Subject: T-head bolt for our 10 mm slot profile

Hello,

We supply aluminium framing for machine stands and workshop furniture. Customers keep adding brackets, boards and clear panels to frames that are already built, with every profile end closed. We need a T-head bolt that goes in anywhere along the slot and leaves a stud for a standard M8 nut. One person must be able to fit it from the front with one spanner. The head must end up square across the slot, within 5 degrees, though the fitter can't see it.

The slot's mouth is 10.2 mm wide between lips 6 mm thick, with lightly rounded edges. Behind the lips it is 20 mm wide, then narrows at 45 degrees to a floor 13 mm below the profile's face. We have no drawing that shows where the slope begins.

The parts to be clamped are 2 to 8 mm thick with 9 mm holes. Our flange nuts are 8 mm high and must be fully engaged. The stud may stand at most 21 mm out of the profile, to fit under our caps. Fitters tighten steel brackets to 25 Nm, and the bolt must not yield.

The frames are anodised and stand indoors, sometimes in damp workshops. The tightened bolt must make electrical contact with the profile, for earthing, and must not creep along an upright one.

We expect to take 1,000,000 a year and want to pay no more than 0.45 euro each. You are a bolt works, and we understand that your header forms only round or convex outlines, one in the die and one at the trimmer. You also have nobody to spare for putting small parts together by hand.

Regards,
Purchasing, framing systems

The designer's answer:

**What the slot and the spanner ask for**

The bolt has to pass a 10.2 mm mouth, then hold behind it. The fitter can't reach the head, so the slot must also stop the bolt from turning with the nut.

At 25 Nm, with the usual factor of 0.2 for an M8 thread, the preload is 25 / (0.2 x 0.008) = 15.6 kN. About half of the torque, 12 Nm, passes through the thread into the bolt. These two loads settle the head's thickness and the strength of the steel.

**Getting in behind closed ends**

A square-headed bolt is the simplest to make, but it has to slide in from an open end, and there is none. A head that is narrow one way and long the other goes in along the slot, turns a quarter turn and hooks under both lips.

A sprung ball in the head would keep a loose bolt from sliding down an upright slot. It adds two pieces and an assembly step to a 0.45 euro article, and there is no labour for it. The bolt stays one solid piece, and the fitter holds it until the nut bites.

**A neck that turns once and stops**

A round neck would turn freely in the mouth, but would never stop. A plain rectangular neck of 9.8 x 9.4 mm measures 13.6 mm across its corners and would jam after about 5 degrees. So two opposite corners are cams and the other two are stops.

The cam corners have a 4.6 mm radius, centred 0.3 and 0.1 mm off the bolt's axis. They reach 4.6 + 0.32 = 4.92 mm from the axis, inside the mouth's half width of 5.1 mm. The stop corners have only 0.8 mm of radius. They meet the walls at about 93 degrees, when the 9.8 mm side has used up its 0.2 mm of play on each side. The hand matters: the cams let the bolt turn clockwise, seen from the tip, which is also the way the nut drags it. A mirrored neck would jam in the entry position.

At the stop the two corners share the 12 Nm over an arm of about 7.4 mm, so each presses on the aluminium with about 1.6 kN. The neck is 3.3 mm high against a 6 mm lip, so it stays below the profile's face and never meets the clamped part, whose 9 mm hole it couldn't enter.

**A head that fits a narrowing cavity**

The head is 9.7 mm wide, which leaves 0.25 mm a side in the mouth. It is 19.4 mm long with round ends, so it turns inside the 20 mm cavity with 0.3 mm at each end. At its middle, each shoulder reaches 4.6 mm under its lip, and 4.0 mm of that is flat before the rounded rim.

The head is 5 mm thick with its ridges. Each wing carries 7.8 kN, about 2.2 mm from the neck. With 4.75 mm left under the grooves, the bending stress is 7,800 x 2.2 / (9.7 x 4.75² / 6) = 470 MPa. A 4 mm head would see about 755 MPa, above the yield of the steel chosen below.

The cavity's 45 degree walls limit a thicker head. The ends are therefore sloped by 2.7 mm at 45 degrees. I take the walls as upright for 2.9 mm under the lips, which leaves 0.9 mm of end play while the head turns.

**Biting through the anodising**

A smooth shoulder would sit on the oxide, which insulates. Eight grooves on each shoulder, 0.25 mm deep at 1.2 mm pitch, leave nine crests about 0.08 mm wide. They meet each lip with less than 4 mm², so 7.8 kN gives about 2,000 MPa or more and they sink into the aluminium. They run along the head's length. Once the head is turned they lie across the slot, which is the direction that resists creep.

**Stud length and thread**

An 8 mm board under an 8 mm nut needs 16 mm of stud; the caps allow 21 mm. A length of 25 mm, from groove roots to tip, leaves 18.75 mm outside the profile, or 19 mm once the ridges have sunk in. Of the neighbouring lengths, 20 mm would leave too little and 30 mm too much.

The thread starts 5.3 mm above the crests, just below the profile's face, so the nut also runs down onto a 2 mm bracket. A 0.6 mm chamfer leads the nut on.

**Steel and strength class**

The thread's stress area is 36.6 mm², so preload alone gives 15,600 / 36.6 = 426 MPa. The 12 Nm adds about 190 MPa of shear, which makes about 540 MPa combined. Class 5.8, with a yield near 400 MPa, fails. Class 8.8 yields at 640 MPa and carries it.

The material is 23MnB4, a boron steel that upsets well when annealed and hardens in oil afterwards. Zinc plating protects it in damp rooms. A 5 micron layer adds 20 microns to the pitch diameter, within the 28 microns that the 6g thread leaves free.

**Made by heading, at a million a year**

Cut from 20 mm round bar, a 15 g bolt would start as a 73 g slug. That rules out machining at this price. Cold heading from 9 mm wire wastes little more than the trimmed sides.

The header's two outlines are spent like this:

- The die forms a round head, 19.4 mm across or 2.2 wire diameters, and the convex neck in its pocket.
- The trimmer cuts the head's long sides, straight through and upright.

The pocket's mouth must be rounded, to give the 0.4 mm fillet at the neck's foot where the wings bend. The shank is extruded to 7.1 mm, in the middle of the thread's pitch diameter range, and the thread is rolled. A plain 2 mm is left above the neck.

Straight ridges are a third shape, which this header can't coin. They are cut with a 1.5 mm ball cutter before hardening, so their roots and ends are round. Their inner ends follow the neck and stop just short of its fillet. The same cutter makes the line across the tip. After that come hardening, tumbling and plating.

**Fitting it**

There are no bought parts; the nut is the customer's. The fitter puts the head in along the slot, slides it into place and turns it clockwise to the stop. The part and nut go on, a pull on the stud brings the head up against the lips, and the nut is tightened once the line across the tip lies square across the slot.

With a plain tip the fitter couldn't tell which way the head lies. A part-turned head also resists a pull, yet can slip out under load and drop the part. The line therefore runs along the head. It is 0.5 mm deep and ends in the 0.6 mm chamfer, so it leaves the thread whole.

**Check against the brief**

- Entry anywhere, one spanner: not shown yet, as it needs cavity walls that are upright for more than 2.0 mm. At 2.0 mm the head wedges, and its bevel must grow. To be tested in a real profile.
- Stops within 5 degrees of square: met when turned by hand, about 3 degrees past. Under the 12 Nm the stop corners can dent the aluminium, so the angle after tightening is to be tested.
- Parts of 2 to 8 mm with a full nut: met, with 2.75 mm of stud to spare at 8 mm.
- Stud at most 21 mm out: met, 19 mm.
- 25 Nm without yielding: met by calculation for a dry thread, at 540 of 640 MPa in the thread and 470 MPa in the wings. Oiled, at a factor of 0.15, it is missed: a preload of 20.8 kN puts about 660 MPa in the thread. Oiled bolts need less torque, or class 10.9. The local peak at the neck's foot is higher, so torque and pull tests are needed.
- Earthing and creep: to be tested.
- Damp rooms: zinc plated; to be tested.
- 0.45 euro: not costed. One piece, heading and thread rolling serve it.
- 1,000,000 a year: not shown; machine time for the cutting has yet to be found.

Weak spots that stay open:

- The cut ridges and the line work against the price. At an estimated 14 s of cutting a bolt for the ridges and 2 s for the line, they take about 4,400 machine hours a year, before any handling. This must be costed before release, and the grooves made fewer but wider, to keep the crests thin, if it breaks the price.
- The lips are weaker than the bolt. The flats bear on at most 78 mm², so they press with at least 200 MPa, about the yield of common framing alloys. The buyer must give their alloy and section, so that their strength at 25 Nm can be worked out.
- A loose bolt slides down an upright slot. If one fitter can't hold bolt, part and nut there, it needs a spring after all.
- At the stop the neck's fillet lies against the lip's edge, and presses on it if that is rounded by less than 0.4 mm. Even a sharp edge meets it over less than 2 mm², which gives way at about 3 x 200 MPa, or 1.2 kN. At 25 Nm the other 6.6 kN on each wing still drives the crests in. Less torque leaves less, so the earthing test must include the sharpest lips and the lowest torque.
- The line on the tip only helps a fitter who looks at it before tightening. I have to ask the buyer to put that in the fitting instructions.

design.py (build123d, millimetres) builds the pieces and their assembly, and ends with product, the parts list, where each made piece names the folder of its shop programs. Its other words: order: each copy with the way it comes from, and how far; part_of: the larger machine; yearly: how many are made in a year; spec: the ratings, loads, sizes and flows of such a product.

FILE: design.py
"""Hammer-head T-bolt M8 x 25, class 8.8, for the 10 mm slot of 45 mm aluminium profile."""
from math import sqrt

from build123d import *


# Thread: ISO 261 M8-6g, right-hand, rolled
THREAD_D = 8
PITCH = 1.25
LENGTH = 25  # from the ridges' roots to the tip
SHANK_D = 7.1  # rolling diameter, in the middle of the 6g pitch diameter, with room for zinc
PLAIN_L = 2  # left unrolled above the neck; the full thread begins right above it
SHANK_FILLET = 0.4
TIP_CHAMFER = 0.6
LINE_DEPTH = 0.5  # across the tip, to show how the head lies; ends in the chamfer, clear of the thread

# Head, for slot B10: mouth 10.2, lips 6 thick, room under them 20 wide and 7 deep,
# with walls that narrow at 45 degrees. They are taken as upright for 2.9, which leaves it 0.9 of end play as it turns
HEAD_L = 19.4  # round ends, so that it turns in the slot
HEAD_W = 9.7  # trimmed sides, without the hairline where die and punch meet
HEAD_H = 5  # with the ridges
HEAD_CORNER_R = 1
BEVEL = 2.7  # at 45 degrees, clear of those walls; as a headed cone it takes more off the corners
BEVEL_BLEND = 2  # into the ends and into the flat crown
SHOULDER_EDGE_R = 0.6

# Neck: two cam corners let it turn clockwise in the mouth, two square ones stop it at 90 degrees
NECK_L = 9.8
NECK_W = 9.4
NECK_H = 3.3
NECK_FILLET = 0.4  # at its foot, as under an M8 head (ISO 885); the lips' rounded edges clear it
CAM_R = 4.6  # passes a mouth of 10.0
STOP_R = 0.8
NECK_D = 13  # takes in the stop corners
NECK_CHAMFER = 0.8  # on the tops of the stop corners

# Ridges, which bite through the anodising of the lips
GROOVES = 8  # on each shoulder; they leave crests under 0.1 wide
GROOVE_PITCH = 1.2
GROOVE_DEPTH = 0.25
GROOVE_R = 0.75  # round roots and ends; the header coins only rings, so these straight grooves are cut
GROOVE_GAP = 1  # from the neck to the centre of a groove's end, which stays clear of the fillet

NECK_TOP = HEAD_H + NECK_H
ROOT_Z = HEAD_H - GROOVE_DEPTH
THREAD_Z = NECK_TOP + PLAIN_L
TIP_Z = ROOT_Z + LENGTH
GROOVE_YS = [(i - (GROOVES - 1) / 2) * GROOVE_PITCH for i in range(GROOVES)]
# (x, y) of the grooves' inner ends on the +x shoulder: round the cam corner, then along the neck's flat
GROOVE_ENDS = [(sqrt((NECK_L / 2 + GROOVE_GAP) ** 2 - min(y, 0) ** 2), y) for y in GROOVE_YS]


def blank_section():
    """Half section (r, z) of head, neck and unrolled shank."""
    crown, bevel_top = (HEAD_L / 2 - BEVEL, 0), (HEAD_L / 2, BEVEL)
    rim, shank_foot = (HEAD_L / 2, HEAD_H), (SHANK_D / 2, NECK_TOP)
    tip_r = THREAD_D / 2 - TIP_CHAMFER
    with BuildSketch() as section:
        Polygon((0, 0), crown, bevel_top, rim, (NECK_D / 2, HEAD_H),
                (NECK_D / 2, NECK_TOP - NECK_CHAMFER), (NECK_D / 2 - NECK_CHAMFER, NECK_TOP), shank_foot,
                (SHANK_D / 2, TIP_Z - (SHANK_D / 2 - tip_r)), (tip_r, TIP_Z), (0, TIP_Z), align=None)
        for corner, radius in ((crown, BEVEL_BLEND), (bevel_top, BEVEL_BLEND),
                               (rim, SHOULDER_EDGE_R), (shank_foot, SHANK_FILLET)):
            fillet(section.vertices().sort_by_distance(corner)[0], radius)
    return section.face()


def head_outline():
    with BuildSketch() as outline:
        Circle(HEAD_L / 2)
        Rectangle(2 * HEAD_L, HEAD_W, mode=Mode.INTERSECT)
        fillet([v for v in outline.vertices() if abs(v.Y) > HEAD_W / 4], HEAD_CORNER_R)
    return outline.face()


def neck_outline():
    with BuildSketch() as outline:
        Rectangle(NECK_L, NECK_W)
        cams = [v for v in outline.vertices() if v.X * v.Y < 0]
        fillet([v for v in outline.vertices() if v.X * v.Y > 0], STOP_R)
        fillet([outline.vertices().sort_by_distance(v)[0] for v in cams], CAM_R)
    return outline.face()


def groove():
    """A round groove along +x, with the centre of its ball end at the origin."""
    with BuildPart() as flute:
        with BuildSketch():
            SlotCenterPoint((HEAD_L / 4, 0), (0, 0), 2 * GROOVE_R)
            split(bisect_by=Plane.XZ)
        revolve(axis=Axis.X)
    return flute.part


def headed_blank():
    """A round head with the cam neck on it."""
    section, neck = blank_section(), neck_outline()
    with BuildPart() as blank:
        with BuildSketch(Plane.XZ):
            add(section)
        revolve(axis=Axis.Z)
        with BuildSketch(Plane.XY.offset(HEAD_H)):
            Circle(HEAD_L)
            add(neck, mode=Mode.SUBTRACT)
        extrude(amount=NECK_H, mode=Mode.SUBTRACT)
        shoulder = blank.faces().filter_by(Plane.XY).sort_by(Axis.Z)[1]
        fillet(shoulder.inner_wires()[0].edges(), NECK_FILLET)
    return blank.part


def make_t_bolt():
    blank, head, flute = headed_blank(), head_outline(), groove()
    with BuildPart() as bolt:
        add(blank)
        # Sides of the head
        with BuildSketch():
            Circle(HEAD_L)
            add(head, mode=Mode.SUBTRACT)
        extrude(amount=NECK_TOP, mode=Mode.SUBTRACT)
        # Thread
        with BuildSketch(Plane.XY.offset(THREAD_Z)):
            Circle(THREAD_D / 2)
        extrude(amount=TIP_Z - THREAD_Z)
        chamfer(bolt.faces().sort_by(Axis.Z)[-1].edges(), TIP_CHAMFER)
        # Ridges on both shoulders
        with PolarLocations(0, 2), Locations([(x, y, ROOT_Z + GROOVE_R) for x, y in GROOVE_ENDS]):
            add(flute, mode=Mode.SUBTRACT)
        # Line across the tip, along the head, with the same cutter
        with Locations((-HEAD_L / 4, 0, TIP_Z - LINE_DEPTH + GROOVE_R)):
            add(flute, mode=Mode.SUBTRACT)
    return bolt.part


if __name__ == "__main__":
    assembly = Compound(children=[
        Location((0, 0, 0)) * make_t_bolt(),  # T-bolt-1
    ])

product = {
    "name": "Hammer-head T-bolt M8 x 25 for slot 10",
    "yearly": 1000000,
    "part_of": "aluminium profile frame",
    "pieces": {"T-bolt": {"folder": "t_bolt", "material": "bolt steel 23MnB4", "finish": "zinc steel",
                          "threads": [{"male": True, "d": THREAD_D, "pitch": PITCH,
                                       "from": [0, 0, THREAD_Z], "to": [0, 0, TIP_Z]}]}},
    "order": [{"put": ["T-bolt-1"]}],
    "spec": {
        "size": [HEAD_L, HEAD_W, TIP_Z],
        "grams": 15,
        "mates": [["T-bolt-1", "slot nut B10"], ["T-bolt-1", "M8"]],
        # Preload at 25 Nm; the nut pulls on the thread and the lips hold the shoulders, here one force at the tip
        "loads": [{"on": "T-bolt-1", "newtons": 15600, "way": [0, 0, 1], "at": [0, 0, TIP_Z - LINE_DEPTH]}],
    },
}
